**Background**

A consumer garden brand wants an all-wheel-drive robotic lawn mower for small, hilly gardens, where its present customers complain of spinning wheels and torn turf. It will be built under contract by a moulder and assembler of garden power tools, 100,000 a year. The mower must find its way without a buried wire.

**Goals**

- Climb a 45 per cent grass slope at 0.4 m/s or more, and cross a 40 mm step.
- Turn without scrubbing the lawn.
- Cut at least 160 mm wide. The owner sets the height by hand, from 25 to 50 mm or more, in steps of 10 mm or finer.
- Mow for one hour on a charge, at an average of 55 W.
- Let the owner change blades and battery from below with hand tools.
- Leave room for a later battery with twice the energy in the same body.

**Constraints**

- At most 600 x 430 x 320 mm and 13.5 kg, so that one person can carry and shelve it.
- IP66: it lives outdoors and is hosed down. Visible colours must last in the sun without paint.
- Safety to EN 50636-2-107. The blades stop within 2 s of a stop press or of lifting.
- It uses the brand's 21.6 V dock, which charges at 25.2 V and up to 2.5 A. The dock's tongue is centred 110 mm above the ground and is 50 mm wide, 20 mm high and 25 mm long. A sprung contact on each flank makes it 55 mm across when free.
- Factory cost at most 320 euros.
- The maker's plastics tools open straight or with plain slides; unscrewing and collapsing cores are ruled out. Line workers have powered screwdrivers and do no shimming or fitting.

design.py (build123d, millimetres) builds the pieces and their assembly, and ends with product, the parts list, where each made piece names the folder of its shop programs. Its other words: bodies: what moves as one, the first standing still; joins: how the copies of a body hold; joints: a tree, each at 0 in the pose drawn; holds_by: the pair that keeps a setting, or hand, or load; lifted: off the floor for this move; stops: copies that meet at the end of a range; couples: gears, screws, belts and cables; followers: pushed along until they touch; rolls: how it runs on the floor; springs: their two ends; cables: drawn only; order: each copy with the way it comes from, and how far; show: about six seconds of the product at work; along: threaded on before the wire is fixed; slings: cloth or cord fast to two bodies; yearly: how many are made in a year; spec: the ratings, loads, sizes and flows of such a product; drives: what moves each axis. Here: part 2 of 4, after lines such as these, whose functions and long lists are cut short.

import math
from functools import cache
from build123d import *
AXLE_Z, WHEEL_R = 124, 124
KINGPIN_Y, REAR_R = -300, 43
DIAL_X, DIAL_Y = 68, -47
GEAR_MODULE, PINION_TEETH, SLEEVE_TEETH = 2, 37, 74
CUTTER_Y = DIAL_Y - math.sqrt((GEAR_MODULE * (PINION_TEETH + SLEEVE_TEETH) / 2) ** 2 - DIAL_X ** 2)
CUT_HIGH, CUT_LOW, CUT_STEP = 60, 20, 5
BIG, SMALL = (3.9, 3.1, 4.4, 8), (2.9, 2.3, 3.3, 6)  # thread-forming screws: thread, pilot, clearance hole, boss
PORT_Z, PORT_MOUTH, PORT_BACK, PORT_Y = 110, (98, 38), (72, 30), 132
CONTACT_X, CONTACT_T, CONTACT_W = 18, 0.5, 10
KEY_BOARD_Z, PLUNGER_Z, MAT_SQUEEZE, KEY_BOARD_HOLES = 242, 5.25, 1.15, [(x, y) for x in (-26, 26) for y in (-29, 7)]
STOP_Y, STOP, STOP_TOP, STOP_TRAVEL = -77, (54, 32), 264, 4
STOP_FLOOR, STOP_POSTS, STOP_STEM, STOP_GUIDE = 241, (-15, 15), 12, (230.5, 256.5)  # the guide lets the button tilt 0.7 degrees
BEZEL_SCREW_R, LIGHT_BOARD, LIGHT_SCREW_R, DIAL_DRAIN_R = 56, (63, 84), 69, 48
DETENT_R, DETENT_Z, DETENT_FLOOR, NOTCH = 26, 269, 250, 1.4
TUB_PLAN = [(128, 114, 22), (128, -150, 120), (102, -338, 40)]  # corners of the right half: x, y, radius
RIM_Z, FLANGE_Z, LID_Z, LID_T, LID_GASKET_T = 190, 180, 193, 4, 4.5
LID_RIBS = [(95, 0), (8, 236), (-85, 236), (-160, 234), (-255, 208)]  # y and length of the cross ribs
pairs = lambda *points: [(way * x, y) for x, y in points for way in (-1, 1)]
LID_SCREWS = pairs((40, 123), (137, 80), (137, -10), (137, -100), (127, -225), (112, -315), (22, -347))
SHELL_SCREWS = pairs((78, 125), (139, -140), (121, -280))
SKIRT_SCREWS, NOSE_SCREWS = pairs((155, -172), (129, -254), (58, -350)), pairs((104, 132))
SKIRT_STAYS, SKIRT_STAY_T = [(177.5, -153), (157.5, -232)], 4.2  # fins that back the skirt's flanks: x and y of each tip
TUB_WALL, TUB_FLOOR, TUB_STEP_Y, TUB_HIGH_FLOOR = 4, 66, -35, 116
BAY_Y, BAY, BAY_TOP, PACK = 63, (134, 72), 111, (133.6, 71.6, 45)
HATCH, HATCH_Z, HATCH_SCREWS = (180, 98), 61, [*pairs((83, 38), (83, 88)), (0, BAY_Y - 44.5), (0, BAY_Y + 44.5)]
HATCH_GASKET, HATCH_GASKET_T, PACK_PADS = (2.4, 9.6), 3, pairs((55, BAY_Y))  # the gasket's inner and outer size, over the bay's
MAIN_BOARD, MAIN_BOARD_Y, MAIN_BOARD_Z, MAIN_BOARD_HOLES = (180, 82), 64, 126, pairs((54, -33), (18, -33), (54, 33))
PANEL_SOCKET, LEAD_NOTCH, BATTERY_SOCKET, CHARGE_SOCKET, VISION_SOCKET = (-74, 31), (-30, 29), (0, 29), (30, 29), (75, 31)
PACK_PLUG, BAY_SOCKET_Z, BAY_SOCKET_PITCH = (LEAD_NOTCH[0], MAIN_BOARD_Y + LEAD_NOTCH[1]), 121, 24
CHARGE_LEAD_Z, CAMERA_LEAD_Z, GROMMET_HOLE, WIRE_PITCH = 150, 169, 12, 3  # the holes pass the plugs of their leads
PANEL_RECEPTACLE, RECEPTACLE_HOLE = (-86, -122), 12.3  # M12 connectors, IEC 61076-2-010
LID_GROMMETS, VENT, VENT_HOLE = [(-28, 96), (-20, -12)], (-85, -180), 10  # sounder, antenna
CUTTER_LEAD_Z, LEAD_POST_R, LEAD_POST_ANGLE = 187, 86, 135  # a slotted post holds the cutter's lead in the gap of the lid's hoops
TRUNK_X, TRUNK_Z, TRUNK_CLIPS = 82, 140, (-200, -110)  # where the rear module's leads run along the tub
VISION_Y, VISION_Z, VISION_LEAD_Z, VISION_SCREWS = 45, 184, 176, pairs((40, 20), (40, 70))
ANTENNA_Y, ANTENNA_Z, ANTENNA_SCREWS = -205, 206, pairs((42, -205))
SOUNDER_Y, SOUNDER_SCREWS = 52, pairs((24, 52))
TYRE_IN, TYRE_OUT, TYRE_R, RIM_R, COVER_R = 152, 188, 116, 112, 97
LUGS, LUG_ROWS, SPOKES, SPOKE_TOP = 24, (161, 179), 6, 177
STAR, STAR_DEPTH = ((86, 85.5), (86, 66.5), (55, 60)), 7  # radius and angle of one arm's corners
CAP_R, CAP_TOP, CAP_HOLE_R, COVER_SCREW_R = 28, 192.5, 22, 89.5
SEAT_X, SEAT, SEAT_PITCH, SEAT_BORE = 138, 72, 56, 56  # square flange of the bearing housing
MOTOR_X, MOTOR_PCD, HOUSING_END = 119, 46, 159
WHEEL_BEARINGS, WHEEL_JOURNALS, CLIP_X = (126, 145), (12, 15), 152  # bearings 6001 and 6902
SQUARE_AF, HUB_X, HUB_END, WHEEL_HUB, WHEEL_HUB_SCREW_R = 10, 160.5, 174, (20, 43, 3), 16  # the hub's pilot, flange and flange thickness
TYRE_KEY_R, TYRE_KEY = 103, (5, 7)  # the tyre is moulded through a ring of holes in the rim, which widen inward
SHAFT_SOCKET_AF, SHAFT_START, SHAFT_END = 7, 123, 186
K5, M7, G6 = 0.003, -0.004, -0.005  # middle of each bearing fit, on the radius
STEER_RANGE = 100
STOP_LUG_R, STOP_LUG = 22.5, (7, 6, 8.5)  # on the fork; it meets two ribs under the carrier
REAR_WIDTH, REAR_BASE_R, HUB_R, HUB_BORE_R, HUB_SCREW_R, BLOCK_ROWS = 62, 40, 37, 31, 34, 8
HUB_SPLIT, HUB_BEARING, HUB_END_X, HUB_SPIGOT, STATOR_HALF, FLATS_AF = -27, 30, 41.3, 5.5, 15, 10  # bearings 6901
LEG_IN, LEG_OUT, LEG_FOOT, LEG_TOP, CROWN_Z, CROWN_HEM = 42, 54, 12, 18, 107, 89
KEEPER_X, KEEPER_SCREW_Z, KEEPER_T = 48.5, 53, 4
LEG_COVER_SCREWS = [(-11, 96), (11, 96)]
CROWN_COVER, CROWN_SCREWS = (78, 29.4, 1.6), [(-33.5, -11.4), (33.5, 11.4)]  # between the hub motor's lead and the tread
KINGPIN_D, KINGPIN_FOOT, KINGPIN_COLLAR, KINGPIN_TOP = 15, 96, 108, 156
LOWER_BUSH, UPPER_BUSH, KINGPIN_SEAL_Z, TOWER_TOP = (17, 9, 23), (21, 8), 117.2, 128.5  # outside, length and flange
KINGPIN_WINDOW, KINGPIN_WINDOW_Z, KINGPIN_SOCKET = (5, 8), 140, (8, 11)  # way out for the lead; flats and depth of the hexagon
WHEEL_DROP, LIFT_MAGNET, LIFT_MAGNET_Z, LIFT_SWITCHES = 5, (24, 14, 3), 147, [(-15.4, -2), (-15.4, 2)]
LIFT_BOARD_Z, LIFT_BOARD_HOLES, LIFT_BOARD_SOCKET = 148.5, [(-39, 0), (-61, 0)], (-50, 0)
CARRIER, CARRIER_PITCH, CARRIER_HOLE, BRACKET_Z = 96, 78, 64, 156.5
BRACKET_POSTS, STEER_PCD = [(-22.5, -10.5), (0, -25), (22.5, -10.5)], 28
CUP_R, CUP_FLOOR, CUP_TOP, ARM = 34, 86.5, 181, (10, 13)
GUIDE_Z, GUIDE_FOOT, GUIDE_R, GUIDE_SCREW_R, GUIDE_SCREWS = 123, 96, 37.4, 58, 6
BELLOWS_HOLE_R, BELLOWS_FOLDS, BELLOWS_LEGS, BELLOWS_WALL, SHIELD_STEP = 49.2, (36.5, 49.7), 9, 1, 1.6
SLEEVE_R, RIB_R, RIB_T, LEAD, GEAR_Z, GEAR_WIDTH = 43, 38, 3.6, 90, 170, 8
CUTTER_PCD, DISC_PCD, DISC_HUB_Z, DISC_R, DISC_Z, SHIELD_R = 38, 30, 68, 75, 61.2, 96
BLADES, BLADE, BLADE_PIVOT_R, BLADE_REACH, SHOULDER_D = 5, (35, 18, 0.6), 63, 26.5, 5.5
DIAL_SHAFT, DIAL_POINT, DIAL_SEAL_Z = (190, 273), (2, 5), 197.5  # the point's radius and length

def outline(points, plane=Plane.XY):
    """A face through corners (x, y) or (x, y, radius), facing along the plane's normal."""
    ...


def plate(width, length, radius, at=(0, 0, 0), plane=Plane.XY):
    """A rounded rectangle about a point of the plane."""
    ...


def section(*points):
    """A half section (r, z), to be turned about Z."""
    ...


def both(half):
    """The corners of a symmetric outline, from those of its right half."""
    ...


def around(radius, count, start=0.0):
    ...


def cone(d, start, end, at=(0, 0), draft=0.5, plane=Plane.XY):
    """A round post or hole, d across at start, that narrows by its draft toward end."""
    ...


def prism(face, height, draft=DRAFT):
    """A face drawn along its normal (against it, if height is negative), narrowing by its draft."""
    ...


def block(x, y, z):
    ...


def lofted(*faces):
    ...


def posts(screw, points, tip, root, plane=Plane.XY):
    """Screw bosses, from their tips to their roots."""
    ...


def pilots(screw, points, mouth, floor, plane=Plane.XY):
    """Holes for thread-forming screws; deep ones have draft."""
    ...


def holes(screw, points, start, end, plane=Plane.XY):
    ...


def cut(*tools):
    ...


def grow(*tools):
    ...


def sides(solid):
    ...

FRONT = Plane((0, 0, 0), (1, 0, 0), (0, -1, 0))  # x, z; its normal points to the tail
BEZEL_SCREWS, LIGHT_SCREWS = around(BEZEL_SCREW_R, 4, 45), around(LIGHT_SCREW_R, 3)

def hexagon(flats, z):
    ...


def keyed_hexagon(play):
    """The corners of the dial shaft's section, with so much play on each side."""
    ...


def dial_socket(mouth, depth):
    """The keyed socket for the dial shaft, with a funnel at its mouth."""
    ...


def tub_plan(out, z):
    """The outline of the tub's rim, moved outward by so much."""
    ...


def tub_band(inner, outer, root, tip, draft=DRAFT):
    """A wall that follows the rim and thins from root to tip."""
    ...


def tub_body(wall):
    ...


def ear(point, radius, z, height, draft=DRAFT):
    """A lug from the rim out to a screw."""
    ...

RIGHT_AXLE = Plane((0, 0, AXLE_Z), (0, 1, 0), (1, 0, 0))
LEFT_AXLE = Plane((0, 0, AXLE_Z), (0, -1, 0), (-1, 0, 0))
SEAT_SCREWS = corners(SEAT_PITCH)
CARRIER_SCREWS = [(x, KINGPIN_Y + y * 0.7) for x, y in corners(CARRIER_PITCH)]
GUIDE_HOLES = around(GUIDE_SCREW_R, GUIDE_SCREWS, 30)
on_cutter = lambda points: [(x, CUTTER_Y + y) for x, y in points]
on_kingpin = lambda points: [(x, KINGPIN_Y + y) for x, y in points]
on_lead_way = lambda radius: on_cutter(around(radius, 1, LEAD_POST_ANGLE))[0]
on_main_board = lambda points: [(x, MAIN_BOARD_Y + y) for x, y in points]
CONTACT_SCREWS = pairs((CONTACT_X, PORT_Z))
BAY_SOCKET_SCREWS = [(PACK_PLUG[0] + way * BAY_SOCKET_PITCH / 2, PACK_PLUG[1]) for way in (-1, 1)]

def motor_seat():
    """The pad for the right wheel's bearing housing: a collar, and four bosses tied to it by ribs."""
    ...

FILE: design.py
def make_tub():
    floor, high, cutter = TUB_FLOOR + TUB_WALL, TUB_HIGH_FLOOR + TUB_WALL, (0, CUTTER_Y)
    bay = lambda wall: prism(plate(BAY[0] + 2 + 2 * wall, BAY[1] + 2 + 2 * wall, 4 + wall, (0, BAY_Y, TUB_FLOOR)), BAY_TOP + wall - TUB_FLOOR)
    front = -TUB_PLAN[0][1] + 2.5
    with BuildPart() as tub:
        add(tub_body(0))
        grow([prism(plate(2 * x, SKIRT_STAY_T, 1.5, (0, y, FLANGE_Z)), TUB_HIGH_FLOOR - FLANGE_Z) for x, y in SKIRT_STAYS])
        cut(tub_body(TUB_WALL))
        grow(tub_band(-1.5, 5, FLANGE_Z, FLANGE_Z + 3), [ear(p, 6.5, FLANGE_Z, 3) for p in LID_SCREWS + SHELL_SCREWS + SKIRT_SCREWS + NOSE_SCREWS])
        grow(posts(BIG, LID_SCREWS, LID_Z, FLANGE_Z + 1), [cone(11.5, LID_Z, FLANGE_Z + 1, p, -1) for p in SHELL_SCREWS])
        grow([part for solid in motor_seat() for part in sides(solid)], posts(SMALL, CONTACT_SCREWS, 2.6 - PORT_Y, front, FRONT))
        grow(bay(3), posts(SMALL, BAY_SOCKET_SCREWS, BAY_SOCKET_Z, BAY_TOP + 2), posts(BIG, HATCH_SCREWS, floor + 11, floor - 1), posts(SMALL, on_main_board(MAIN_BOARD_HOLES), MAIN_BOARD_Z, BAY_TOP + 2),
             posts(SMALL, on_kingpin(LIFT_BOARD_HOLES), LIFT_BOARD_Z, high - 1), cone(10, CUTTER_LEAD_Z + 3.5, high - 1, on_lead_way(LEAD_POST_R), -1.5),
             posts(BIG, on_cutter(GUIDE_HOLES), GUIDE_Z, high - 1), posts(BIG, on_cutter(GUIDE_HOLES), TUB_HIGH_FLOOR - 7, TUB_HIGH_FLOOR + 1),
             posts(BIG, CARRIER_SCREWS, high + 10, high - 1), cone(11, GEAR_Z - 4, high - 1, (DIAL_X, DIAL_Y), -2), cone(7.7, GEAR_Z - 4, GEAR_Z + 4, (DIAL_X, DIAL_Y), 0))
        grow([cone(4, TRUNK_Z + 6, high - 1, p, -0.5) for y in TRUNK_CLIPS for p in pairs((TRUNK_X - 4.2, y), (TRUNK_X + 4.2, y))])  # cable clips
        rib = lambda a, b, z: prism(outline([(0, -1), ((Vector(b) - Vector(a)).length, -1), ((Vector(b) - Vector(a)).length, 1), (0, 1)], Plane((*a, z - 1), Vector(b) - Vector(a), (0, 0, 1))), 8)
        grow([rib((way * 66, y), (way * x, y), high) for way in (-1, 1) for x, y in ((125, -85), (125, -135), (121, -185))], rib((-114.5, -235), (114.5, -235), high),
             rib((-124, -12), (124, -12), floor), rib((-124, 10), (124, 10), floor))
        cut(bay(0), [cone(SEAT_BORE, 110, SEAT_X + 1, (0, 0), -0.5, axle) for axle in (LEFT_AXLE, RIGHT_AXLE)],
            [hole for axle in (LEFT_AXLE, RIGHT_AXLE) for hole in pilots(BIG, SEAT_SCREWS, SEAT_X, SEAT_X - 12.5, axle)],
            [cone(SEAT_BORE + 5.1, SEAT_X, SEAT_X - 1.6, (0, 0), 1, axle) for axle in (LEFT_AXLE, RIGHT_AXLE)],
            pilots(BIG, LID_SCREWS, LID_Z, FLANGE_Z + 1), holes(BIG, SHELL_SCREWS + SKIRT_SCREWS + NOSE_SCREWS, FLANGE_Z - 1, LID_Z + 1),
            pilots(BIG, HATCH_SCREWS, TUB_FLOOR, floor + 8), pilots(SMALL, BAY_SOCKET_SCREWS, BAY_SOCKET_Z, BAY_TOP + 1.2),
            pilots(SMALL, on_main_board(MAIN_BOARD_HOLES), MAIN_BOARD_Z, BAY_TOP + 3),
            pilots(BIG, on_cutter(GUIDE_HOLES), GUIDE_Z, TUB_HIGH_FLOOR - 5), pilots(BIG, CARRIER_SCREWS, TUB_HIGH_FLOOR, high + 8),
            pilots(SMALL, CONTACT_SCREWS, 2.6 - PORT_Y, front - 2, FRONT), [cone(d, front - 4, front + 4, (0, z), 0, FRONT) for d, z in ((GROMMET_HOLE, CHARGE_LEAD_Z), (RECEPTACLE_HOLE, CAMERA_LEAD_Z))],
            cone(2 * BELLOWS_HOLE_R, high + 1, TUB_HIGH_FLOOR - 1, cutter, -2), pilots(SMALL, on_kingpin(LIFT_BOARD_HOLES), LIFT_BOARD_Z, high + 2),
            cone(9.2, TUB_HIGH_FLOOR, CUTTER_LEAD_Z - 5, on_lead_way(LEAD_POST_R), 1.7),
            Pos(*on_lead_way(LEAD_POST_R)) * Rot(0, 0, LEAD_POST_ANGLE) * prism(plate(14, 4.2, 0, (0, 0, CUTTER_LEAD_Z - 2.2)), 7, -1),
            cone(CARRIER_HOLE, TUB_HIGH_FLOOR - 1, high + 1, (0, KINGPIN_Y), 1), cone(9.4, TUB_HIGH_FLOOR, GEAR_Z - 6, (DIAL_X, DIAL_Y), 2.5),
            cone(3, GEAR_Z - 7, GEAR_Z + 2, (DIAL_X, DIAL_Y)), prism(plate(14, 12, 3, (*PACK_PLUG, BAY_TOP - 1)), 5))  # socket of the pack
        cut([cone(8.4, FLANGE_Z, LID_Z - 3, p, 1) for p in SHELL_SCREWS])
    return tub.part


def make_lid_gasket():
    with BuildPart() as gasket:
        grow(tub_band(-TUB_WALL - 0.9, 0.9, LID_Z, LID_Z - LID_GASKET_T, 2))  # the rim squeezes it by a third
    return gasket.part


def make_lid():
    top, cutter, dial = LID_Z + LID_T, (0, CUTTER_Y), (DIAL_X, DIAL_Y)
    dome = lambda wall: cone(43 + 2 * wall, LID_Z, BRACKET_Z + 63.5 + wall, (0, KINGPIN_Y), 3)
    with BuildPart() as lid:
        extrude(tub_plan(3.2, LID_Z), LID_T, (0, 0, 1))
        grow([ear(p, 6.5, LID_Z, LID_T, 0) for p in LID_SCREWS + SHELL_SCREWS], tub_band(1, 3.1, LID_Z, LID_Z - 6.5), tub_band(-TUB_WALL - 3.1, -TUB_WALL - 1, LID_Z, LID_Z - 6.5), dome(3))
        hoop = lambda r0, r1, z: cone(2 * r1, LID_Z, z, cutter).cut(cone(2 * r0, LID_Z, z, cutter, -0.5))
        gap = Pos(*cutter) * Rot(0, 0, LEAD_POST_ANGLE) * prism(outline([(0, 0), (60, -60), (60, 60)], Plane.XY.offset(LID_Z)), -20, -2)  # for the cutter's lead
        grow(hoop(31.2, 33.6, CUP_TOP).cut(gap), hoop(46.4, 48.8, GEAR_Z + GEAR_WIDTH + 0.4).cut(gap))  # stop for the cup, bearing for the sleeve
        grow(cone(22, LID_Z, GEAR_Z + GEAR_WIDTH + 0.4, dial), cone(30, top, top + 7, dial), posts(SMALL, VISION_SCREWS, VISION_Z, LID_Z),
             posts(SMALL, ANTENNA_SCREWS, ANTENNA_Z, top), posts(SMALL, SOUNDER_SCREWS, top + 9, top))
        grow([prism(plate(length, 2, 0.5, (0, y, top)), 6) for y, length in LID_RIBS[1:]],
             [prism(plate(2, y0 - y1 - 16, 0.5, (x, (y0 + y1) / 2, top)), 6) for x in (-100, 100) for (y0, _), (y1, _) in zip(LID_RIBS, LID_RIBS[1:])])  # rain runs off between them
        cut(dome(0), holes(BIG, LID_SCREWS + SHELL_SCREWS, LID_Z - 1, top + 1), pilots(SMALL, VISION_SCREWS, VISION_Z, LID_Z),
            pilots(SMALL, ANTENNA_SCREWS, ANTENNA_Z, top), pilots(SMALL, SOUNDER_SCREWS, top + 9, top),
            cone(24, top + 7, DIAL_SEAL_Z, dial, 0), cone(25, top + 7, top + 6, dial, 30), cone(16, GEAR_Z + GEAR_WIDTH, DIAL_SEAL_Z, dial, 0.5),
            [cone(d, LID_Z - 1, top + 1, p, 0) for d, p in (*((GROMMET_HOLE, p) for p in LID_GROMMETS), (VENT_HOLE, VENT), (RECEPTACLE_HOLE, PANEL_RECEPTACLE))])
    return lid.part


def round_bay(more, z, at=(0, BAY_Y)):
    """The bay's outline, larger by so much."""
    return plate(BAY[0] + more, BAY[1] + more, 3 + more / 2, (*at, z))


def make_battery_hatch():
    with BuildPart() as hatch:
        grow(prism(plate(*HATCH, 9, (0, BAY_Y, HATCH_Z + 3)), -3), [cone(7.2, HATCH_Z + 3, TUB_FLOOR, p, 2) for p in HATCH_SCREWS])
        grow(prism(round_bay(HATCH_GASKET[1] + 3.4, HATCH_Z + 3), 1.5, 0).cut(prism(round_bay(HATCH_GASKET[1] + 0.4, HATCH_Z + 3), 1.5, 0)))  # locates the gasket
        cut(holes(BIG, HATCH_SCREWS, HATCH_Z - 1, TUB_FLOOR + 1))
    return hatch.part


def make_hatch_gasket():
    with BuildPart() as gasket:
        extrude(round_bay(HATCH_GASKET[1], 0, (0, 0)), HATCH_GASKET_T)
        extrude(round_bay(HATCH_GASKET[0], 0, (0, 0)), HATCH_GASKET_T, mode=Mode.SUBTRACT)
    return gasket.part


CONTACT_LEAF, CONTACT_TAIL, CONTACT_BEND = 24, 9, 1


def make_charging_contact():
    """A Z of strip: leaf for the dock's tongue, foot with the screw hole, solder tail."""
    t, r = CONTACT_T, CONTACT_BEND
    path = [(8, CONTACT_LEAF), (8, t, r), (-8 - t / 2, t, r + t), (-8 - t / 2, -CONTACT_TAIL), (-8 + t / 2, -CONTACT_TAIL), (-8 + t / 2, 0, r), (8 + t, 0, r + t), (8 + t, CONTACT_LEAF)]
    with BuildPart() as contact:
        extrude(outline(path, Plane.XZ), CONTACT_W / 2, both=True)
        cut(cone(SMALL[2], -1, 2, draft=0))
    return contact.part


def circuit_board(face, mounting):
    with BuildPart() as board:
        extrude(face, 1.6)
        cut([cone(3.2, -1, 3, p, 0) for p in mounting])
    return board.part


KEY_BOARD, KEY_BOARD_SHIFT = (60, 78), -0.7


def make_main_board():
    (x, y), (half_width, half_length) = LEAD_NOTCH, (size / 2 for size in MAIN_BOARD)
    notch = [(x + 7, half_length, 1), (x + 7, y - 8, 3), (x - 7, y - 8, 3), (x - 7, half_length, 1)]
    edge = [(-half_width, -half_length, 3), (half_width, -half_length, 3), (half_width, half_length, 3), *notch, (-half_width, half_length, 3)]
    return circuit_board(outline(edge), MAIN_BOARD_HOLES)


def make_key_board():
    return circuit_board(plate(*KEY_BOARD, 3, (0, KEY_BOARD_SHIFT, 0)), KEY_BOARD_HOLES)


def make_lift_board():
    """Its tongue reaches under the steering motor to the kingpin's ring magnet."""
    half = [(-LIFT_MAGNET[0] / 2 - 1, 6, 1), (-32, 6, 1), (-32, 12, 2), (-67, 12, 2)]
    return circuit_board(outline([*half, *((x, -y, r) for x, y, r in half[::-1])]), LIFT_BOARD_HOLES)


def make_light_board():
    return circuit_board(Face(Wire.make_circle(LIGHT_BOARD[1]), [Wire.make_circle(LIGHT_BOARD[0])]), LIGHT_SCREWS)


# ================================================================ front wheels
def hexagonal(length, width, nose, plane):
    """A six-sided pad, pointed along the plane's x."""
    return outline([(length / 2, 0), (length / 2 - nose, width / 2), (nose - length / 2, width / 2), (-length / 2, 0), (nose - length / 2, -width / 2), (length / 2 - nose, -width / 2)], plane)


def turned(solid, count, start=0.0):
    return [Rot(0, 0, start + 360 * k / count) * solid for k in range(count)]


def tyre_keys():
    (neck, head), face = (d / 2 for d in TYRE_KEY), TYRE_OUT - 3
    key = Solid.revolve(section((0, face), (neck, face), (head, face - 1.8), (head, face - 3), (0, face - 3)), 360, Axis.Z)
    return [Pos(x, y) * key for x, y in around(TYRE_KEY_R, LUGS)]


def make_front_tyre():
    def lug(z, length):
        at = lambda r: Plane((r, 0, z), (0, 1, 0), (1, 0, 0))
        return lofted(hexagonal(12, length, 2, at(TYRE_R - 0.5)), hexagonal(6, length - 3.5, 1, at(WHEEL_R)))

    with BuildPart() as tyre:
        revolve(section((COVER_R + 0.3, TYRE_OUT - 3), (RIM_R - 0.2, TYRE_OUT - 3), (RIM_R, SPOKE_TOP), (RIM_R - 0.4, TYRE_IN), (TYRE_R, TYRE_IN), (TYRE_R, TYRE_OUT, 1), (COVER_R + 0.3, TYRE_OUT)), Axis.Z)
        grow(turned(lug(LUG_ROWS[1], 15.5), LUGS // 2, 90), turned(lug(LUG_ROWS[1], 12), LUGS // 2, 90 + 360 / LUGS), turned(lug(LUG_ROWS[0], 14), LUGS, 90 + 180 / LUGS))
        grow(tyre_keys())
    return tyre.part


COVER_SCREWS, WHEEL_HUB_SCREWS, WHEEL_FACE = around(COVER_SCREW_R, 3), around(WHEEL_HUB_SCREW_R, SPOKES), HUB_END - WHEEL_HUB[2]


def gate_pad(radius, z):
    """A flat on a cast flange, where its gate is trimmed."""
    return prism(plate(6, 6, 1, (radius - 3, 0, z)), 3, 2)


def wheel_hub_casting():
    # The nut clamps it on the shaft's shoulder, metal on metal, and the wheel is screwed to its flange
    pilot, flange, _ = WHEEL_HUB
    with BuildPart() as hub:
        grow(cone(flange, WHEEL_FACE, HUB_END, draft=3), cone(pilot, WHEEL_FACE, HUB_X, draft=1.5), Rot(0, 0, 90) * gate_pad(flange / 2 + 0.2, WHEEL_FACE))
        cut(cone(SQUARE_AF, HUB_X, HUB_END, draft=1.5), [cone(BIG[2], WHEEL_FACE, HUB_END, p, -3) for p in WHEEL_HUB_SCREWS])
    return hub.part


def make_wheel_hub():
    with BuildPart() as hub:
        add(wheel_hub_casting())
        cut(prism(plate(SQUARE_AF + 0.05, SQUARE_AF + 0.05, 0, (0, 0, HUB_X)), HUB_END - HUB_X, 0))
    return hub.part


def make_front_wheel():
    # Spokes, hoop and hub behind the cover
    face = TYRE_OUT - 3

    def rib(x0, y0, x1, y1, top, bottom, thick=3):
        run = Vector(x1 - x0, y1 - y0)
        return prism(outline([(0, -thick / 2), (run.length, -thick / 2), (run.length, thick / 2), (0, thick / 2)], Plane((x0, y0, top), run, (0, 0, 1))), bottom - top, 0.7)

    hoop = lambda r, top, bottom: section((r - 1.5, top), (r - 1.2, bottom), (r + 1.2, bottom), (r + 1.5, top))
    with BuildPart() as wheel:
        revolve(section((RIM_R - 0.2, face), (RIM_R, SPOKE_TOP), (RIM_R - 0.4, TYRE_IN), (RIM_R - 3, TYRE_IN), (RIM_R - 3.5, face - 3), (COVER_R + 0.4, face - 3),
                        (COVER_R - 0.1, TYRE_IN), (COVER_R - 2.7, TYRE_IN), (COVER_R - 3.2, SPOKE_TOP), (COVER_R - 3, face)), Axis.Z)
        bore, web = WHEEL_HUB[0] / 2 + 0.1, WHEEL_FACE - 3
        revolve(section((bore + 0.5, WHEEL_FACE), (24, WHEEL_FACE), (24.2, SPOKE_TOP), (27.3, SPOKE_TOP), (26.9, TYRE_IN), (24.4, TYRE_IN), (24, web), (bore, web), (bore, WHEEL_FACE - 0.5)), Axis.Z)
        grow([cone(BIG[3] + 0.2, web + 1, HUB_X, p, 0.6) for p in WHEEL_HUB_SCREWS])
        revolve(hoop(60, SPOKE_TOP, TYRE_IN + 6), Axis.Z)
        grow(*[turned(rib(24.7, y, COVER_R - 2, y, SPOKE_TOP, TYRE_IN + 1), SPOKES) for y in (-7, 7)], turned(rib(WHEEL_HUB_SCREW_R + 3, 0, 25.5, 0, web + 1, HUB_X + 1, 2.4), SPOKES),
             turned(rib(COVER_R - 1, 0, RIM_R - 2, 0, face - 1, TYRE_IN + 1, 2.6), LUGS, 180 / LUGS), turned(rib(42, -7, 42, 7, SPOKE_TOP, TYRE_IN + 4, 2.4), SPOKES),
             turned(rib(78, -7, 78, 7, SPOKE_TOP, TYRE_IN + 4, 2.4), SPOKES), turned(block((78, COVER_R - 2), (-7, 7), (SPOKE_TOP - 3, SPOKE_TOP)), 3))
        cut(pilots(BIG, WHEEL_HUB_SCREWS, WHEEL_FACE, HUB_X), tyre_keys(), holes(SMALL, COVER_SCREWS, SPOKE_TOP - 4, SPOKE_TOP + 1))
    return wheel.part


def star(shrink, z):
    corners = [(r * math.cos(a), r * math.sin(a)) for k in range(5) for r, a in ((r, math.radians(a - 72 * k)) for r, a in STAR)]
    moved = []
    for a, b, c in zip(corners[-1:] + corners, corners, corners[1:] + corners[:1]):
        u, v = (Vector(b) - Vector(a)).normalized(), (Vector(c) - Vector(b)).normalized()
        p = Vector(b) + Vector(u.Y + v.Y, -u.X - v.X) * (shrink / (1 + u.dot(v)))
        moved.append((p.X, p.Y, 2))
    return outline(moved, Plane.XY.offset(z))


def make_wheel_cover():
    face, floor = TYRE_OUT, TYRE_OUT - STAR_DEPTH
    with BuildPart() as cover:
        revolve(section((0, face - 3), (COVER_R, face - 3), (COVER_R - 0.1, face - 0.6), (COVER_R - 1.5, face), (0, face)), Axis.Z)
        grow(lofted(star(-1.4, face - 2.5), star(3.6, floor - 2.5)), posts(SMALL, COVER_SCREWS, SPOKE_TOP, face - 2))
        cut(lofted(star(0, face), star(5, floor)), cone(2 * CAP_HOLE_R, floor - 3, floor + 1, draft=0), pilots(SMALL, COVER_SCREWS, SPOKE_TOP, face - 2.5))
    return cover.part


PRY_SLOT = (4, 1.2)  # a screwdriver reaches a hook through it


def make_hub_cap():
    floor, r = TYRE_OUT - STAR_DEPTH, CAP_HOLE_R - 0.1
    with BuildPart() as cap:
        revolve(section((0, CAP_TOP), (CAP_R - 3.5, CAP_TOP), (CAP_R - 0.5, CAP_TOP - 2.5), (CAP_R, floor), (CAP_R - 2, floor), (CAP_R - 2.4, CAP_TOP - 3.5), (CAP_R - 4, CAP_TOP - 2.2), (0, CAP_TOP - 2.2)), Axis.Z)
        # Four snap hooks
        hook = section((r + 0.9, CAP_TOP - 2), (r + 0.7, floor), (r, floor), (r, floor - 2.55), (r + 0.6, floor - 2.55), (r + 0.6, floor - 3), (r - 0.3, floor - 5.4), (r - 1.3, floor - 5.4), (r - 1.6, CAP_TOP - 2))
        grow(turned(Solid.revolve(hook, 360, Axis.Z) & prism(plate(10, 8, 0, (r, 0, CAP_TOP)), -20), 4))
        cut(turned(block((-PRY_SLOT[0] / 2, PRY_SLOT[0] / 2), (CAP_R - 3, CAP_R + 1), (floor - 1, floor + PRY_SLOT[1])), 2))
    return cap.part


MOTOR_SCREWS = around(MOTOR_PCD / 2, 4, 45)


def bearing_housing_casting():
    # Carries the gear motor, two bearings and a lip seal
    flange = SEAT_X + 4
    with BuildPart() as casting:
        grow(prism(plate(SEAT, SEAT, 8, (0, 0, SEAT_X)), 4, 3), cone(37, flange, HOUSING_END, draft=2), cone(36, SEAT_X, MOTOR_X, draft=1.5),
             [cone(8.6, SEAT_X, MOTOR_X, p, 1.5) for p in MOTOR_SCREWS], turned(prism(plate(8, 4, 0.5, (19, 0, SEAT_X)), MOTOR_X - SEAT_X, 1.5), 4, 45),
             cone(SEAT_BORE + 0.1, SEAT_X, SEAT_X - 9, draft=1).cut(cone(SEAT_BORE - 7.5, SEAT_X, SEAT_X - 9, draft=-3)))
        grow(turned(prism(plate(16, 3.4, 0.5, (23.5, 0, flange - 1)), 9, 2) & cone(70, flange - 1, flange + 8, draft=64), 4))
        cut(cone(27.4, HOUSING_END, WHEEL_BEARINGS[0] + 0.4, draft=1.4), cone(22, MOTOR_X, WHEEL_BEARINGS[0] + 1, draft=3), [cone(4.5, flange, SEAT_X - 1, p, 2) for p in SEAT_SCREWS])
    return casting.part


def make_bearing_housing():
    with BuildPart() as housing:
        add(bearing_housing_casting())
        revolve(section((0, WHEEL_BEARINGS[0]), (14, WHEEL_BEARINGS[0]), (14, CLIP_X), (14.7, CLIP_X), (14.7, CLIP_X + 1.3), (14, CLIP_X + 1.3), (14, HOUSING_END - 0.5), (14.5, HOUSING_END), (0, HOUSING_END)), Axis.Z, mode=Mode.SUBTRACT)
        cut([tapped(3, 9, 11, MOTOR_X, p) for p in MOTOR_SCREWS])
    return housing.part


def tapped(d, thread, depth, mouth, at=(0, 0), way=1, plane=Plane.XY):
    """A blind tapped hole, with the rest of its drilled hole and the drill's point."""
    core = {2.5: 2.05, 3: 2.5, 4: 3.3}[d] / 2
    hole = Solid.revolve(section((0, 0), (d / 2, 0), (d / 2, thread), (core, thread), (core, depth), (0, depth + 0.6 * core)), 360, Axis.Z)
    return Plane(plane.from_local_coords((*at, mouth)), plane.x_dir, plane.z_dir * way) * hole


INNER_JOURNAL, OUTER_JOURNAL = (d / 2 + K5 for d in WHEEL_JOURNALS)
SHAFT_INNER_END = [(5.5, SHAFT_START), (INNER_JOURNAL, SHAFT_START + 0.5), (INNER_JOURNAL, WHEEL_BEARINGS[0] + 8), (7.75, WHEEL_BEARINGS[0] + 8), (7.75, WHEEL_BEARINGS[0] + 9), (8.75, WHEEL_BEARINGS[0] + 10)]
SHAFT_OUTER_END = [(8.75, WHEEL_BEARINGS[1]), (OUTER_JOURNAL, WHEEL_BEARINGS[1]), (OUTER_JOURNAL, HUB_X - 1.5), (7, HUB_X), (7, HUB_END - 2.8), (4.6, HUB_END - 0.3)]
SHAFT_THREAD = [(3.1, HUB_END - 0.3), (3.1, HUB_END + 1.7), (4, HUB_END + 1.7), (4, SHAFT_END - 0.9), (3.1, SHAFT_END)]
SOCKET_MOUTH = 4.3  # radius of the countersink that leads the motor's hexagon in
SOCKET_DEPTH = 9


def make_wheel_shaft():
    with BuildPart() as shaft:
        revolve(section((0, SHAFT_END), (0, SHAFT_START + SOCKET_DEPTH + 5.1), (3.5, SHAFT_START + SOCKET_DEPTH + 3), (3.5, SHAFT_START + SOCKET_MOUTH - 3.5), (SOCKET_MOUTH, SHAFT_START),
                        *SHAFT_INNER_END, *SHAFT_OUTER_END, *SHAFT_THREAD), Axis.Z)
        cut(turned(block((SQUARE_AF / 2, 8), (-8, 8), (HUB_X, HUB_END)), 4), prism(hexagon(SHAFT_SOCKET_AF + 0.05, SHAFT_START), SOCKET_DEPTH, 0))
    return shaft.part


# ================================================================ rear wheel and steering; the wheel's z is its axle, pointing right
def make_rear_tyre():
    half = REAR_WIDTH / 2
    at = lambda r, z: Plane((r, 0, z), (0, 1, 0), (1, 0, 0))
    stud = lambda z, length, width: lofted(hexagonal(length + 4, width + 4, 4.8, at(REAR_BASE_R - 2.3, z)), hexagonal(length - 3, width - 3, 2.6, at(REAR_R, z)))
    blunt = lofted(plate(22, 20, 0, plane=at(REAR_BASE_R - 2.3, 0)), plate(15, 20, 0, plane=at(REAR_R, 0)))
    split = (stud(0, 20, 13) & blunt).cut(prism(plate(30, 1.4, 0, plane=at(REAR_BASE_R + 0.4, 0)), 4, -8))
    with BuildPart() as tyre:
        revolve(section((HUB_R - TYRE_STRETCH, -half), (REAR_BASE_R, -half, 1), (REAR_BASE_R, half, 1), (HUB_R - HUB_TAPER - TYRE_STRETCH, half)), Axis.Z)
        grow(turned(split, BLOCK_ROWS), *[turned(stud(z, 16, 12), BLOCK_ROWS, 180 / BLOCK_ROWS) for z in (-19, 19)])
        # Ribs drive it from the drum's keyways. A barb runs ahead of each rib and drops into the drum's groove
        (low, high), tip = TYRE_GROOVE, TYRE_GROOVE_R - TYRE_STRETCH
        grow([rib & cone(2 * HUB_R + 1, -half, half, draft=0) for rib in drum_keyways(TYRE_STRETCH)])
        barb = Solid.revolve(section((HUB_R, low - 0.4), (tip, low + 1.6), (tip, high - 0.5), (HUB_R, high)), 7, Axis.Z)
        grow(turned(barb, BLOCK_ROWS, 180 / BLOCK_ROWS - 3.5))
        add(cone(2 * REAR_R, -half, half, draft=0), mode=Mode.INTERSECT)
    return tyre.part


HUB_SCREWS, HUB_TAPER, TYRE_STRETCH = around(HUB_SCREW_R, 6), 0.65, 0.8
TYRE_GROOVE, TYRE_GROOVE_R, KEYWAY_R, KEYWAY_END = (-16, -11), 35.7, 35.3, -5
# Seats of bearing 6901 and lip seal, each with its lead-in
HUB_SEATS = [(12.5, HUB_BEARING), (12 + M7, HUB_BEARING + 0.5), (12 + M7, HUB_BEARING + 6), (10.4, HUB_BEARING + 6), (10, HUB_BEARING + 6.9), (10, HUB_BEARING + 10.2), (7, HUB_BEARING + 10.2), (7, HUB_END_X)]
HUB_FACE = [(14, HUB_END_X), (15.5, 33), (23, 33), (23.5, 31), (27, 31), (27.5, 32), (30, 32), (30.5, 31)]


def drum_keyways(deeper):
    return turned(prism(plate(8, 5, 0.8, (KEYWAY_R - deeper + 4, 0, KEYWAY_END)), 38, -1.2), BLOCK_ROWS, 180 / BLOCK_ROWS)


def hub_drum_shape():
    with BuildPart() as drum:
        revolve(section((HUB_BORE_R + 0.4, HUB_SPLIT), (HUB_BORE_R, HUB_SPLIT + 0.4), (HUB_BORE_R, 16), (HUB_BORE_R - 1, 16), (HUB_BORE_R - 1.5, 28), (16, 28), (15, HUB_BEARING), *HUB_SEATS, *HUB_FACE,
                        (HUB_R - 1.2, 31), (HUB_R - HUB_TAPER, 30.5), (HUB_R, HUB_SPLIT)), Axis.Z)
        cut(drum_keyways(0))
    return drum.part


def make_hub_drum():
    with BuildPart() as drum:
        add(hub_drum_shape())
        cut([tapped(2.5, 6.5, 8, HUB_SPLIT, p) for p in HUB_SCREWS], cone(2 * HUB_R + 2, *TYRE_GROOVE, draft=0).cut(cone(2 * TYRE_GROOVE_R, *TYRE_GROOVE, draft=0)))
    return drum.part


HUB_GROOVE_R, HUB_GROOVE_Z, HUB_GROOVE_WIDTH = HUB_BORE_R - 1.15, 25.2, 1.85  # for O-ring 59 x 1.5

def make_hub_cover():
    spigot, tip, land = HUB_BORE_R - 0.03, -HUB_SPLIT - HUB_SPIGOT, HUB_GROOVE_Z - HUB_GROOVE_WIDTH
    with BuildPart() as cover:
        revolve(section((spigot, -HUB_SPLIT), (spigot, HUB_GROOVE_Z), (HUB_GROOVE_R, HUB_GROOVE_Z), (HUB_GROOVE_R, land), (spigot, land), (spigot, tip + 0.4), (spigot - 0.4, tip),
                        (HUB_BORE_R - 2.8, tip), (HUB_BORE_R - 3.2, 28), (16, 28), (15, HUB_BEARING),
                        *HUB_SEATS, *HUB_FACE[:-2], (29.5, 32), (30, 30), (HUB_R - 0.5, 30), (HUB_R - 0.3, -HUB_SPLIT)), Axis.Z)
        cut([cone(2.9, 26, 31, p, 0) for p in HUB_SCREWS])
    return cover.part


AXLE_BORE, AXLE_BORE_END = 5, -17
AXLE_END = [(5.5, LEG_OUT), (6 + G6, LEG_OUT - 0.5), (6 + G6, HUB_BEARING - 0.1)]
# The stator's seat is knurled and 0.02 tight, and ends at a shoulder
AXLE_MIDDLE = [(7.4, 0.1 - HUB_BEARING), (7.4, -STATOR_HALF - 1), (7.51, -STATOR_HALF), (7.51, STATOR_HALF), (7.85, STATOR_HALF), (7.85, HUB_BEARING - 0.1)]
AXLE_PROFILE = [*((r, -z) for r, z in AXLE_END), *AXLE_MIDDLE, *AXLE_END[::-1]]
AXLE_SLOTS = ((-LEG_OUT - 3, -LEG_IN - 1.5), (-26, -19))


def make_rear_axle():
    with BuildPart() as axle:
        revolve(section((0, LEG_OUT), (0, AXLE_BORE_END + 1.5), (AXLE_BORE / 2, AXLE_BORE_END), (AXLE_BORE / 2, -LEG_OUT), *AXLE_PROFILE), Axis.Z)
        cut([block((-8, 8), y, z) for y in ((FLATS_AF / 2, 8), (-8, -FLATS_AF / 2)) for z in ((-LEG_OUT - 1, -LEG_IN), (LEG_IN, LEG_OUT + 1))])
        cut([prism(plate(4, z1 - z0 + 4, 1.999, (0, (z0 + z1) / 2, 0), FRONT), -9, 0) for z0, z1 in AXLE_SLOTS])  # the lead goes in and out
    return axle.part


def leg_outline(wall, x):
    foot = REAR_R - 9.5
    return outline(both([(LEG_FOOT - wall, foot + wall, 4.5 - wall), (LEG_FOOT - wall, 60), (LEG_TOP - wall, CROWN_HEM - 4), (LEG_TOP - wall, CROWN_Z - wall, 4.5 - wall)]), Plane.YZ.offset(x))


def dropout(more, x, length, draft):
    return prism(outline([(-20, REAR_R - FLATS_AF / 2 - more), (6 + more, REAR_R - FLATS_AF / 2 - more, 1 + more), (6 + more, REAR_R + FLATS_AF / 2 + more, 1 + more), (-20, REAR_R + FLATS_AF / 2 + more)], Plane.YZ.offset(x)), length, draft)


def crown(wall):
    return prism(plate(2 * LEG_IN + 4 - 2.2 * wall, 2 * (LEG_TOP + 0.1 - wall), 1, (0, 0, CROWN_HEM)), CROWN_Z - CROWN_HEM - wall, 2)


def wheel_gap():
    return prism(plate(2 * LEG_IN + 0.6, 60, 0, (0, 0, REAR_R - 10)), CROWN_HEM - REAR_R + 10, 1)


def lead_window():
    return prism(plate(9, 15, 3, (0, CROWN_HEM + 1, LEG_IN - 4), Plane.YZ), 9, -3)


def fork_casting():
    with BuildPart() as fork:
        pocket = prism(leg_outline(3, LEG_OUT), LEG_IN + 3.5 - LEG_OUT, 2).cut(dropout(3.5, LEG_IN, 13, 1).cut(block((0, 60), (-3, 3.5), (REAR_R, 60))), block((0, 60), (-LEG_FOOT, -3), (REAR_R, KEEPER_SCREW_Z + 4)),
                                                                             *[prism(plate(12, 7, 3.4, (y + math.copysign(2.5, y), z, LEG_OUT), Plane.YZ), -12, -1.5) for y, z in LEG_COVER_SCREWS])
        grow(crown(0), sides(prism(leg_outline(0, LEG_IN - 1), LEG_OUT - LEG_IN + 1, 1)))
        cut(crown(3), sides(pocket), wheel_gap())
        grow(cone(26, CROWN_Z - 2, KINGPIN_FOOT, draft=2), prism(plate(4, 2 * LEG_TOP - 3.5, 0.5, (0, 0, CROWN_Z - 2)), KINGPIN_FOOT + 3 - CROWN_Z, 2))  # boss, tied to both walls
        grow(prism(plate(*STOP_LUG[:2], 0.5, (STOP_LUG_R, 0, CROWN_Z - 0.5)), STOP_LUG[2], 2))
        (x, y), seat = CROWN_SCREWS[1], CROWN_HEM + CROWN_COVER[2]
        grow(turned(prism(outline([(x - 3.4, y - 3.4, 3), (x + 3.4, y - 3.4, 3), (x + 3.4, y + 4.4), (x - 3.4, y + 4.4)], Plane.XY.offset(seat)), CROWN_Z - 2 - seat, -2), 2))
        cut(sides(lead_window()), sides(dropout(0.03, LEG_IN - 2, 15, -0.5)), cone(15.2, CROWN_Z, KINGPIN_FOOT - 1, draft=2))
    return fork.part


KEEPER_SCREWS = pairs((KEEPER_X, KEEPER_SCREW_Z))


def make_fork():
    with BuildPart() as fork:
        add(fork_casting())
        cut(cone(16, CROWN_Z, KINGPIN_FOOT - 1, draft=0), [tapped(3, 5.5, 7, LEG_FOOT, p, -1, FRONT) for p in KEEPER_SCREWS],
            [tapped(3, 7.5, 9, -LEG_OUT, p, 1, Plane.YZ) for p in LEG_COVER_SCREWS], [tapped(3, 8, 10, CROWN_HEM + CROWN_COVER[2], p) for p in CROWN_SCREWS])
    return fork.part


def make_crown_cover():
    """Closes the fork's crown from below; the hub motor's lead lies on it."""
    with BuildPart() as cover:
        extrude(plate(*CROWN_COVER[:2], 1), CROWN_COVER[2])
        cut([cone(3.4, -1, 3, p, 0) for p in CROWN_SCREWS])
    return cover.part


def make_axle_keeper():
    """Its z points to the tail; the nose holds the axle in the fork's slot."""
    with BuildPart() as keeper:
        grow(prism(plate(9, 21, 4.4, (0, REAR_R + 4.5, 0)), KEEPER_T, 2), prism(plate(6, FLATS_AF - 0.2, 1, (0, REAR_R, 0)), 6.2 - LEG_FOOT, 2))
        cut(cone(3.4, -1, KEEPER_T + 1, (0, KEEPER_SCREW_Z), 0))
    return keeper.part


def make_leg_cover():
    side = Plane.YZ
    channel = lambda wall: prism(plate(7 + 2 * wall, 52 + 2 * wall, 3 + wall, (0, 66, LEG_OUT), side), 2.2 + wall, 20)
    with BuildPart() as cover:
        grow(prism(leg_outline(0.2, LEG_OUT), 2, 2), channel(2))
        cut(channel(0), holes(SMALL, LEG_COVER_SCREWS, LEG_OUT - 1, LEG_OUT + 3, side))
    return cover.part


KINGPIN_CLIP, KINGPIN_R, KINGPIN_MOUTHS = TOWER_TOP + WHEEL_DROP, KINGPIN_D / 2 - 0.02, (5.5, 5)  # radii of the countersinks at foot and top
# The stub in the fork is knurled and 0.02 tight. The journal turns and slides in its bushes, and has a lead-in for their seal
KINGPIN_STUB = [(7.5, KINGPIN_FOOT), (8.01, KINGPIN_FOOT + 1), (8.01, CROWN_Z), (9.8, CROWN_Z)]
KINGPIN_JOURNAL = [(9.8, KINGPIN_COLLAR), (KINGPIN_R, KINGPIN_COLLAR), (KINGPIN_R, LIFT_MAGNET_Z - 0.8), (KINGPIN_R - 0.25, LIFT_MAGNET_Z), (LIFT_MAGNET[1] / 2 - 0.03, LIFT_MAGNET_Z),
                   (LIFT_MAGNET[1] / 2 - 0.03, KINGPIN_TOP - 1), (6.4, KINGPIN_TOP)]


def make_kingpin():
    (flats, depth), (foot, top) = KINGPIN_SOCKET, KINGPIN_MOUTHS
    with BuildPart() as kingpin:
        revolve(section((top, KINGPIN_TOP), (4, KINGPIN_TOP - top + 4), (4, KINGPIN_FOOT + foot - 4), (foot, KINGPIN_FOOT), *KINGPIN_STUB, *KINGPIN_JOURNAL), Axis.Z)
        revolve(section((7.15, KINGPIN_CLIP), (8, KINGPIN_CLIP), (8, KINGPIN_CLIP + 1.1), (7.15, KINGPIN_CLIP + 1.1)), Axis.Z, mode=Mode.SUBTRACT)
        cut(prism(hexagon(flats + 0.05, KINGPIN_TOP), -depth, 0), prism(plate(*KINGPIN_WINDOW, KINGPIN_WINDOW[0] / 2 - 0.001, (0, KINGPIN_WINDOW_Z, 0), FRONT), -9, 0))
    return kingpin.part


CARRIER_NOSE = KINGPIN_COLLAR + 1


def carrier_casting():
    # Carries two bushes, a lip seal and the steering motor
    z, low, high = TUB_HIGH_FLOOR, LOWER_BUSH[0] / 2, UPPER_BUSH[0] / 2
    screws = [(x, y - KINGPIN_Y) for x, y in CARRIER_SCREWS]
    with BuildPart() as carrier:
        grow(prism(plate(CARRIER, 76, 10, (0, 0, z)), -3.5, 1.5), cone(CARRIER_HOLE - 0.4, z, z + 3, draft=3))
        cut(cone(CARRIER_HOLE - 7, z - 3.5, z - 0.3, draft=4))  # room for the fork's lug, which meets the stops also when the wheel hangs
        grow(cone(24.6, z, CARRIER_NOSE, draft=2), cone(28.4, z + 2, TOWER_TOP, draft=1.5), [cone(SMALL[3] + 0.6, BRACKET_Z, z + 2, p, -1) for p in BRACKET_POSTS],
             turned(prism(plate(17, 2.4, 0.5, (21.5, 0, z + 2)), 6, 2), 6, 0))
        stop = Rot(0, 0, STEER_RANGE) * prism(plate(13, 4, 0.5, (STOP_LUG_R + 0.5, STOP_LUG[1] / 2 + 1.6, z)), CROWN_Z + 0.6 - z, 2)
        grow(stop, stop.mirror(Plane.XZ))
        revolve(section((0, CARRIER_NOSE), (low + 0.4, CARRIER_NOSE), (low - 0.27, CARRIER_NOSE + 0.7), (low - 0.49, KINGPIN_SEAL_Z), (high - 0.5, KINGPIN_SEAL_Z), (high - 0.27, TOWER_TOP - 1.2),
                        (high + 0.4, TOWER_TOP), (0, TOWER_TOP)), Axis.Z, mode=Mode.SUBTRACT)
        revolve(section((32.9, z), (32.95, z - 1.5), (35.55, z - 1.5), (35.6, z)), Axis.Z, mode=Mode.SUBTRACT)  # O-ring groove
        cut([cone(BIG[2] + 0.2, z - 3.5, z + 1, p, 1.5) for p in screws])
    return carrier.part


def make_carrier():
    with BuildPart() as carrier:
        add(carrier_casting())
        cut(cone(LOWER_BUSH[0], CARRIER_NOSE, TOWER_TOP, draft=0), cone(UPPER_BUSH[0], KINGPIN_SEAL_Z, TOWER_TOP, draft=0), [tapped(3, 7.5, 9, BRACKET_Z, p, -1) for p in BRACKET_POSTS])
    return carrier.part


STEER_SCREWS = around(STEER_PCD / 2, 4, 45)
BRACKET_OUTLINE = both([(20, 20, 10), (29.5, -9, 6), (22.5, -20, 6), (7, -30.5, 6)])


def make_steering_bracket():
    with BuildPart() as bracket:
        extrude(outline(BRACKET_OUTLINE), 2)
        cut(cone(16.1, -1, 3, draft=0), [cone(3.4, -1, 3, p, 0) for p in STEER_SCREWS + BRACKET_POSTS])
    return bracket.part


# ================================================================ cutter and its height setting
TRAVEL = CUT_HIGH - CUT_LOW
RIB_Z = CUP_TOP - ARM[1] / 2  # where the helical ribs pass through the cup's forks


def gear_outline(teeth, z, start=0.0):
    """Involute teeth of 20 degrees, with backlash for moulded wheels; a tooth points along start."""
    pitch = GEAR_MODULE * teeth / 2
    base, tip, root = pitch * math.cos(math.radians(20)), pitch + GEAR_MODULE, pitch - 1.25 * GEAR_MODULE
    involute = lambda r: math.tan(a := math.acos(min(base / r, 1))) - a
    half = lambda r: (math.pi * GEAR_MODULE / 2 - 0.15) / (2 * pitch) + involute(pitch) - involute(r)
    edges = []
    for k in range(teeth):
        at = lambda r, way, step=0: (r * math.cos(a := math.radians(start) + 2 * math.pi * (k + step) / teeth + way * half(r)), r * math.sin(a), z)
        edges += [Edge.make_three_point_arc(at(root, -1), at(pitch, -1), at(tip, -1)), Edge.make_line(at(tip, -1), at(tip, 1)),
                  Edge.make_three_point_arc(at(tip, 1), at(pitch, 1), at(root, 1)), Edge.make_line(at(root, 1), at(root, -1, 1))]
    return Face(Wire(edges))


MESH_ANGLE = math.degrees(math.atan2(DIAL_Y - CUTTER_Y, DIAL_X))


def ramps(low, high, radii=(30, 50)):
    """Two half turns of a right-hand helix, between heights measured from the middle of the ribs."""
    over = math.degrees(5.2 / SLEEVE_R) + 3
    z = RIB_Z + LEAD * (over - 180) / 360
    path = Wire([Edge.make_helix(LEAD, LEAD / 2, SLEEVE_R, (0, 0, z))])
    ramp = Solid.sweep(section((radii[0], z + low), (radii[1], z + low), (radii[1], z + high), (radii[0], z + high)), path, is_frenet=True)
    return turned(ramp, 2, over)


def timing_mark(radius, angle):
    """The two gears' dimples face each other at the highest cut, where the knob is set when the cover goes on."""
    return cone(3, GEAR_Z + GEAR_WIDTH, GEAR_Z + GEAR_WIDTH - 0.6, around(radius, 1, angle)[0], 30)


def make_cam_sleeve():
    foot, top, web = GUIDE_Z + 3.1, CUP_TOP, GEAR_Z + GEAR_WIDTH
    rim = GEAR_MODULE * SLEEVE_TEETH / 2 - 5.5
    with BuildPart() as sleeve:
        extrude(gear_outline(SLEEVE_TEETH, GEAR_Z, MESH_ANGLE), GEAR_WIDTH, (0, 0, 1))
        cut(cone(2 * rim, GEAR_Z, web - 2.6, draft=1))
        grow(cone(2 * SLEEVE_R + 6.6, web - 1, foot), cone(2 * SLEEVE_R + 6.2, web, top), turned(prism(plate(rim - SLEEVE_R, 1.8, 0.4, ((rim + SLEEVE_R) / 2 + 1.5, 0, web - 1)), 2 - GEAR_WIDTH), 8, 22.5))
        cut([ramp & cone(2 * SLEEVE_R + 1, foot - 1, top + 1) for ramp in ramps(-60, -RIB_T / 2)], [ramp & cone(2 * SLEEVE_R + 1, top + 1, foot - 1) for ramp in ramps(RIB_T / 2, 60)])
        cut(cone(2 * RIB_R, foot - 1, top + 1, draft=0), timing_mark(rim - 3, MESH_ANGLE))
    return sleeve.part


def make_dial_pinion():
    web, rim = GEAR_Z + GEAR_WIDTH, GEAR_MODULE * PINION_TEETH / 2 - 5.5
    with BuildPart() as pinion:
        extrude(gear_outline(PINION_TEETH, GEAR_Z, MESH_ANGLE + 180 + 180 / PINION_TEETH), GEAR_WIDTH, (0, 0, 1))
        cut(cone(2 * rim, GEAR_Z, web - 2.6, draft=1))
        grow(cone(14, web - 1, GEAR_Z - 4), cone(15.6, web, DIAL_SHAFT[0] + 15, draft=0.5), cone(15.1, DIAL_SHAFT[0] + 15, DIAL_SHAFT[0] + 16, draft=25))
        cut(cone(8.2, GEAR_Z - 4, web - 2.6, draft=0.5), dial_socket(DIAL_SHAFT[0] + 16, -16), cone(6.4, DIAL_SHAFT[0], web, draft=1), timing_mark(rim - 3, MESH_ANGLE + 180))
    return pinion.part


def make_dial_shaft():
    """Its point finds the knob's funnel as the cover is lowered."""
    length, (tip, run) = DIAL_SHAFT[1] - DIAL_SHAFT[0], DIAL_POINT
    with BuildPart() as shaft:
        extrude(outline(keyed_hexagon(0)), length)
        revolve(section((tip, length), (5, length - run), (6, length - run), (6, length)), Axis.Z, mode=Mode.SUBTRACT)
    return shaft.part


GUIDE_FLANGE_R = GUIDE_SCREW_R + 5.5


def make_guide_drum():
    flange, slot_floor = GUIDE_Z + 3, CUP_TOP - ARM[1] - TRAVEL
    with BuildPart() as drum:
        revolve(section((CUP_R + 0.2, GUIDE_Z), (CUP_R + 0.45, GUIDE_FOOT), (GUIDE_R - 0.6, GUIDE_FOOT), (GUIDE_R - 0.3, GUIDE_Z), (GUIDE_FLANGE_R, GUIDE_Z), (GUIDE_FLANGE_R - 0.1, flange),
                        (SLEEVE_R + 0.2, flange), (SLEEVE_R + 0.1, slot_floor - 0.3), (GUIDE_R + 2.5, slot_floor - 0.3), (GUIDE_R + 2.4, flange),
                        (GUIDE_R + 0.3, flange), (GUIDE_R - 0.3, CUP_TOP - 0.5), (CUP_R + 0.7, CUP_TOP - 0.5)), Axis.Z)
        cut(prism(plate(2 * GUIDE_R + 4, ARM[0] + 0.3, 0, (0, 0, slot_floor)), 60, -0.5), holes(BIG, GUIDE_HOLES, GUIDE_Z - 1, flange + 1))
    return drum.part


def make_bellows():
    """Seals the sliding cup to the tub. The guide drum clamps its flange and the shield its lip, each on a bead squeezed by a fifth.
    Its 86 mm of folds stand 31 high at the highest cut and 71 at the lowest."""
    seat, lip, (inner, outer), half = TUB_HIGH_FLOOR + TUB_WALL, CUP_FLOOR - SHIELD_STEP, BELLOWS_FOLDS, BELLOWS_WALL / 2
    top, foot = seat - 1, lip + 3.1
    folds = [(inner if k % 2 else outer, top + (foot - top) * k / BELLOWS_LEGS) for k in range(1, BELLOWS_LEGS)]
    neck, cuff = outer - 2.4, inner + 2.4
    with BuildLine(Plane.XZ) as middle:
        FilletPolyline((neck, seat + 1), (neck, top - 0.6), *folds, (cuff, foot + 0.6), (cuff, lip + 0.7), radius=half + 0.3)
    with BuildPart() as bellows:
        revolve(Face(middle.wire().offset_2d(half)), Axis.Z)
        revolve(section((neck - 1, seat), (GUIDE_SCREW_R - 4.6, seat), (GUIDE_SCREW_R - 4.6, seat + 2.5), (GUIDE_SCREW_R - 5.4, GUIDE_Z + 0.7), (GUIDE_SCREW_R - 7, GUIDE_Z + 0.7),
                        (GUIDE_SCREW_R - 7.8, seat + 2.5), (neck - 1, seat + 2.5)), Axis.Z)
        revolve(section((27.6, lip), (cuff + 1, lip), (cuff + 1, lip + 1.4), (31, lip + 1.4), (30.5, CUP_FLOOR + 0.4), (28.1, CUP_FLOOR + 0.4), (27.6, lip + 1.4)), Axis.Z)
    return bellows.part


CUTTER_SCREWS, DISC_SCREWS, BLADE_PIVOTS = around(CUTTER_PCD / 2, 4, 45), around(DISC_PCD / 2, 4), around(BLADE_PIVOT_R, BLADES, 90)


def make_motor_cup():
    with BuildPart() as cup:
        revolve(section((11.1, CUP_FLOOR), (CUP_R - 1, CUP_FLOOR), (CUP_R, CUP_FLOOR + 2), (CUP_R, CUP_TOP), (CUP_R - 2.3, CUP_TOP), (CUP_R - 3.2, CUP_FLOOR + 3, 1), (11.1, CUP_FLOOR + 3)), Axis.Z)
        arm = prism(plate(ARM[0], ARM[1], 0.5, (0, RIB_Z, CUP_R - 1.5), Plane.YZ), SLEEVE_R - CUP_R + 0.9, 0.5)
        slope = math.degrees(math.atan(LEAD / (math.pi * (RIB_R + SLEEVE_R))))
        slot = Pos(0, 0, RIB_Z) * Rot(slope, 0, 0) * prism(plate(20, (RIB_T + 0.4) * math.cos(math.radians(slope)), 0, (0, 0, CUP_R + 0.2), Plane.YZ), 12, -0.5)
        grow(turned(arm.cut(slot, *[cone(2.2, SLEEVE_R, CUP_R, (2 * way, RIB_Z - 3.9 * way), 1, Plane.YZ) for way in (-1, 1)]), 2))
        revolve(section((22.7, CUP_FLOOR + 3), (22.75, CUP_FLOOR + 1.85), (24.75, CUP_FLOOR + 1.85), (24.8, CUP_FLOOR + 3)), Axis.Z, mode=Mode.SUBTRACT)  # O-ring under the motor
        cut([cone(4.5, CUP_FLOOR - 1, CUP_FLOOR + 4, p, 0) for p in CUTTER_SCREWS])
    return cup.part


def make_shield():
    top, hem = CUP_FLOOR - SHIELD_STEP, CUT_HIGH - 1
    with BuildPart() as shield:
        revolve(section((11.1, CUP_FLOOR), (26, CUP_FLOOR), (27, top), (44, top, 10), (SHIELD_R - 1.5, top - 9, 9), (SHIELD_R, hem), (SHIELD_R - 2.6, hem), (SHIELD_R - 4, top - 11.3, 6.4), (43.8, top - 2.6, 7.4),
                        (25, top - 2.6), (24, CUP_FLOOR - 2.6), (11.1, CUP_FLOOR - 2.6)), Axis.Z)
        grow(turned(prism(outline([(47, top - 2), (47, top + 1.5), (86, top - 6), (86, top - 8.5)], Plane.XZ.offset(-0.9)), 1.8, 0), 8, 22.5))
        cut([cone(4.5, CUP_FLOOR - 4, CUP_FLOOR + 1, p, 0) for p in CUTTER_SCREWS])
    return shield.part


HUB_TOP, DISC_HUB_D, KEYWAY = 80, 42, (2, 5)  # 8 H7 bore with a keyway to DIN 6885


def disc_hub_casting():
    with BuildPart() as hub:
        grow(cone(DISC_HUB_D, DISC_HUB_Z, DISC_HUB_Z + 3, draft=3), cone(16, DISC_HUB_Z + 3, HUB_TOP, draft=2), [cone(8.6, DISC_HUB_Z + 3, DISC_HUB_Z + 7, p, 3) for p in DISC_SCREWS],
             cone(14, DISC_HUB_Z, DISC_HUB_Z - 2, draft=2), gate_pad(DISC_HUB_D / 2 + 0.2, DISC_HUB_Z))
        cut(cone(7, HUB_TOP, DISC_HUB_Z - 3, draft=2))
    return hub.part


def make_disc_hub():
    with BuildPart() as hub:
        add(disc_hub_casting())
        cut([cone(4, DISC_HUB_Z - 1, DISC_HUB_Z + 8, p, 0) for p in DISC_SCREWS], cone(8, DISC_HUB_Z - 3, HUB_TOP, draft=0), block((0, KEYWAY[1]), (-KEYWAY[0] / 2, KEYWAY[0] / 2), (DISC_HUB_Z - 3, HUB_TOP)))
    return hub.part


INSERT_D, INSERT_LENGTH, INSERT_RELIEF = 5.7, 7, 1.7


def make_cutting_disc():
    z = DISC_HUB_Z
    with BuildPart() as disc:
        revolve(section((7.1, z), (27, z, 4), (40, DISC_Z + 3, 4), (DISC_R - 4, DISC_Z + 3), (DISC_R - 2.4, z), (DISC_R, z), (DISC_R - 1.5, DISC_Z, 2), (39.5, DISC_Z, 7), (26.5, z - 3, 2), (7.1, z - 3)), Axis.Z)
        grow([cone(11, DISC_Z + 2, DISC_Z + 10, p, 1) for p in BLADE_PIVOTS], turned(prism(plate(24, 2, 0.5, (47, 0, DISC_Z + 2)), 4.5), BLADES, 90))
        cut([cone(INSERT_D - 0.08, DISC_Z, DISC_Z + INSERT_LENGTH + 1.2, p, 0) for p in BLADE_PIVOTS], [cone(4.5, z - 4, z + 1, p, 0) for p in DISC_SCREWS])
    return disc.part


BLADE_HOLE, BLADE_BEVEL = SHOULDER_D + 0.3, 18


def make_blade():
    length, width, t = BLADE
    with BuildPart() as blade:
        extrude(plate(length, width, 0.6, (BLADE_REACH - length / 2, 0, 0)), t)
        run = (t + 0.2) / math.tan(math.radians(BLADE_BEVEL))
        cut(cone(BLADE_HOLE, -1, 2, draft=0), [prism(outline([(way * width / 2, 0), (way * (width / 2 - run), t + 0.2), (way * width / 2, t + 0.2)], Plane.YZ.offset(-20)), 60, 0) for way in (-1, 1)])
    return blade.part


BLADE_SCREW = dict(head=9.5, head_h=2.6, shoulder=DISC_Z - CUT_HIGH + 0.05, thread=6, socket=3)


def make_blade_screw():
    """Shoulder screw M4; its origin is under the head, and its shank points to -z."""
    r, h, s, length = BLADE_SCREW["head"] / 2, BLADE_SCREW["head_h"], BLADE_SCREW["shoulder"], BLADE_SCREW["thread"]
    with BuildPart() as screw:
        revolve(section((0, h), (r - 1, h), (r, h - 1), (r, 0), (SHOULDER_D / 2, 0), (SHOULDER_D / 2, -s), (1.77, -s), (1.77, -s - 0.9), (2, -s - 0.9), (2, -s - length), (0, -s - length)), Axis.Z)
        cut(prism(hexagon(BLADE_SCREW["socket"], h), -1.9, 0))
    return screw.part


def sleeve(outer, inner, length, start=0.0):
    with BuildPart() as tube:
        revolve(section((inner / 2, start), (outer / 2, start), (outer / 2, start + length), (inner / 2, start + length)), Axis.Z)
    return tube.part


STOP_SPRING = dict(wire=0.6, outer=8.2, coils=6, free=26, fitted=STOP_TOP - 3 - STOP_FLOOR)
DETENT_BALL_Z = DETENT_Z + NOTCH - 3 * math.hypot(3.6, NOTCH + 1) / 3.6
DETENT_SPRING = dict(wire=1, outer=5.8, coils=8, free=17, fitted=DETENT_BALL_Z - math.sqrt(9 - 1.9 ** 2) - DETENT_FLOOR)  # 25 N; the ball sits in its inner edge


def coil(size):
    return sleeve(size["outer"], size["outer"] - 2 * size["wire"], size["fitted"])


def make_stop_spring():
    return coil(STOP_SPRING)


def make_detent_spring():
    return coil(DETENT_SPRING)
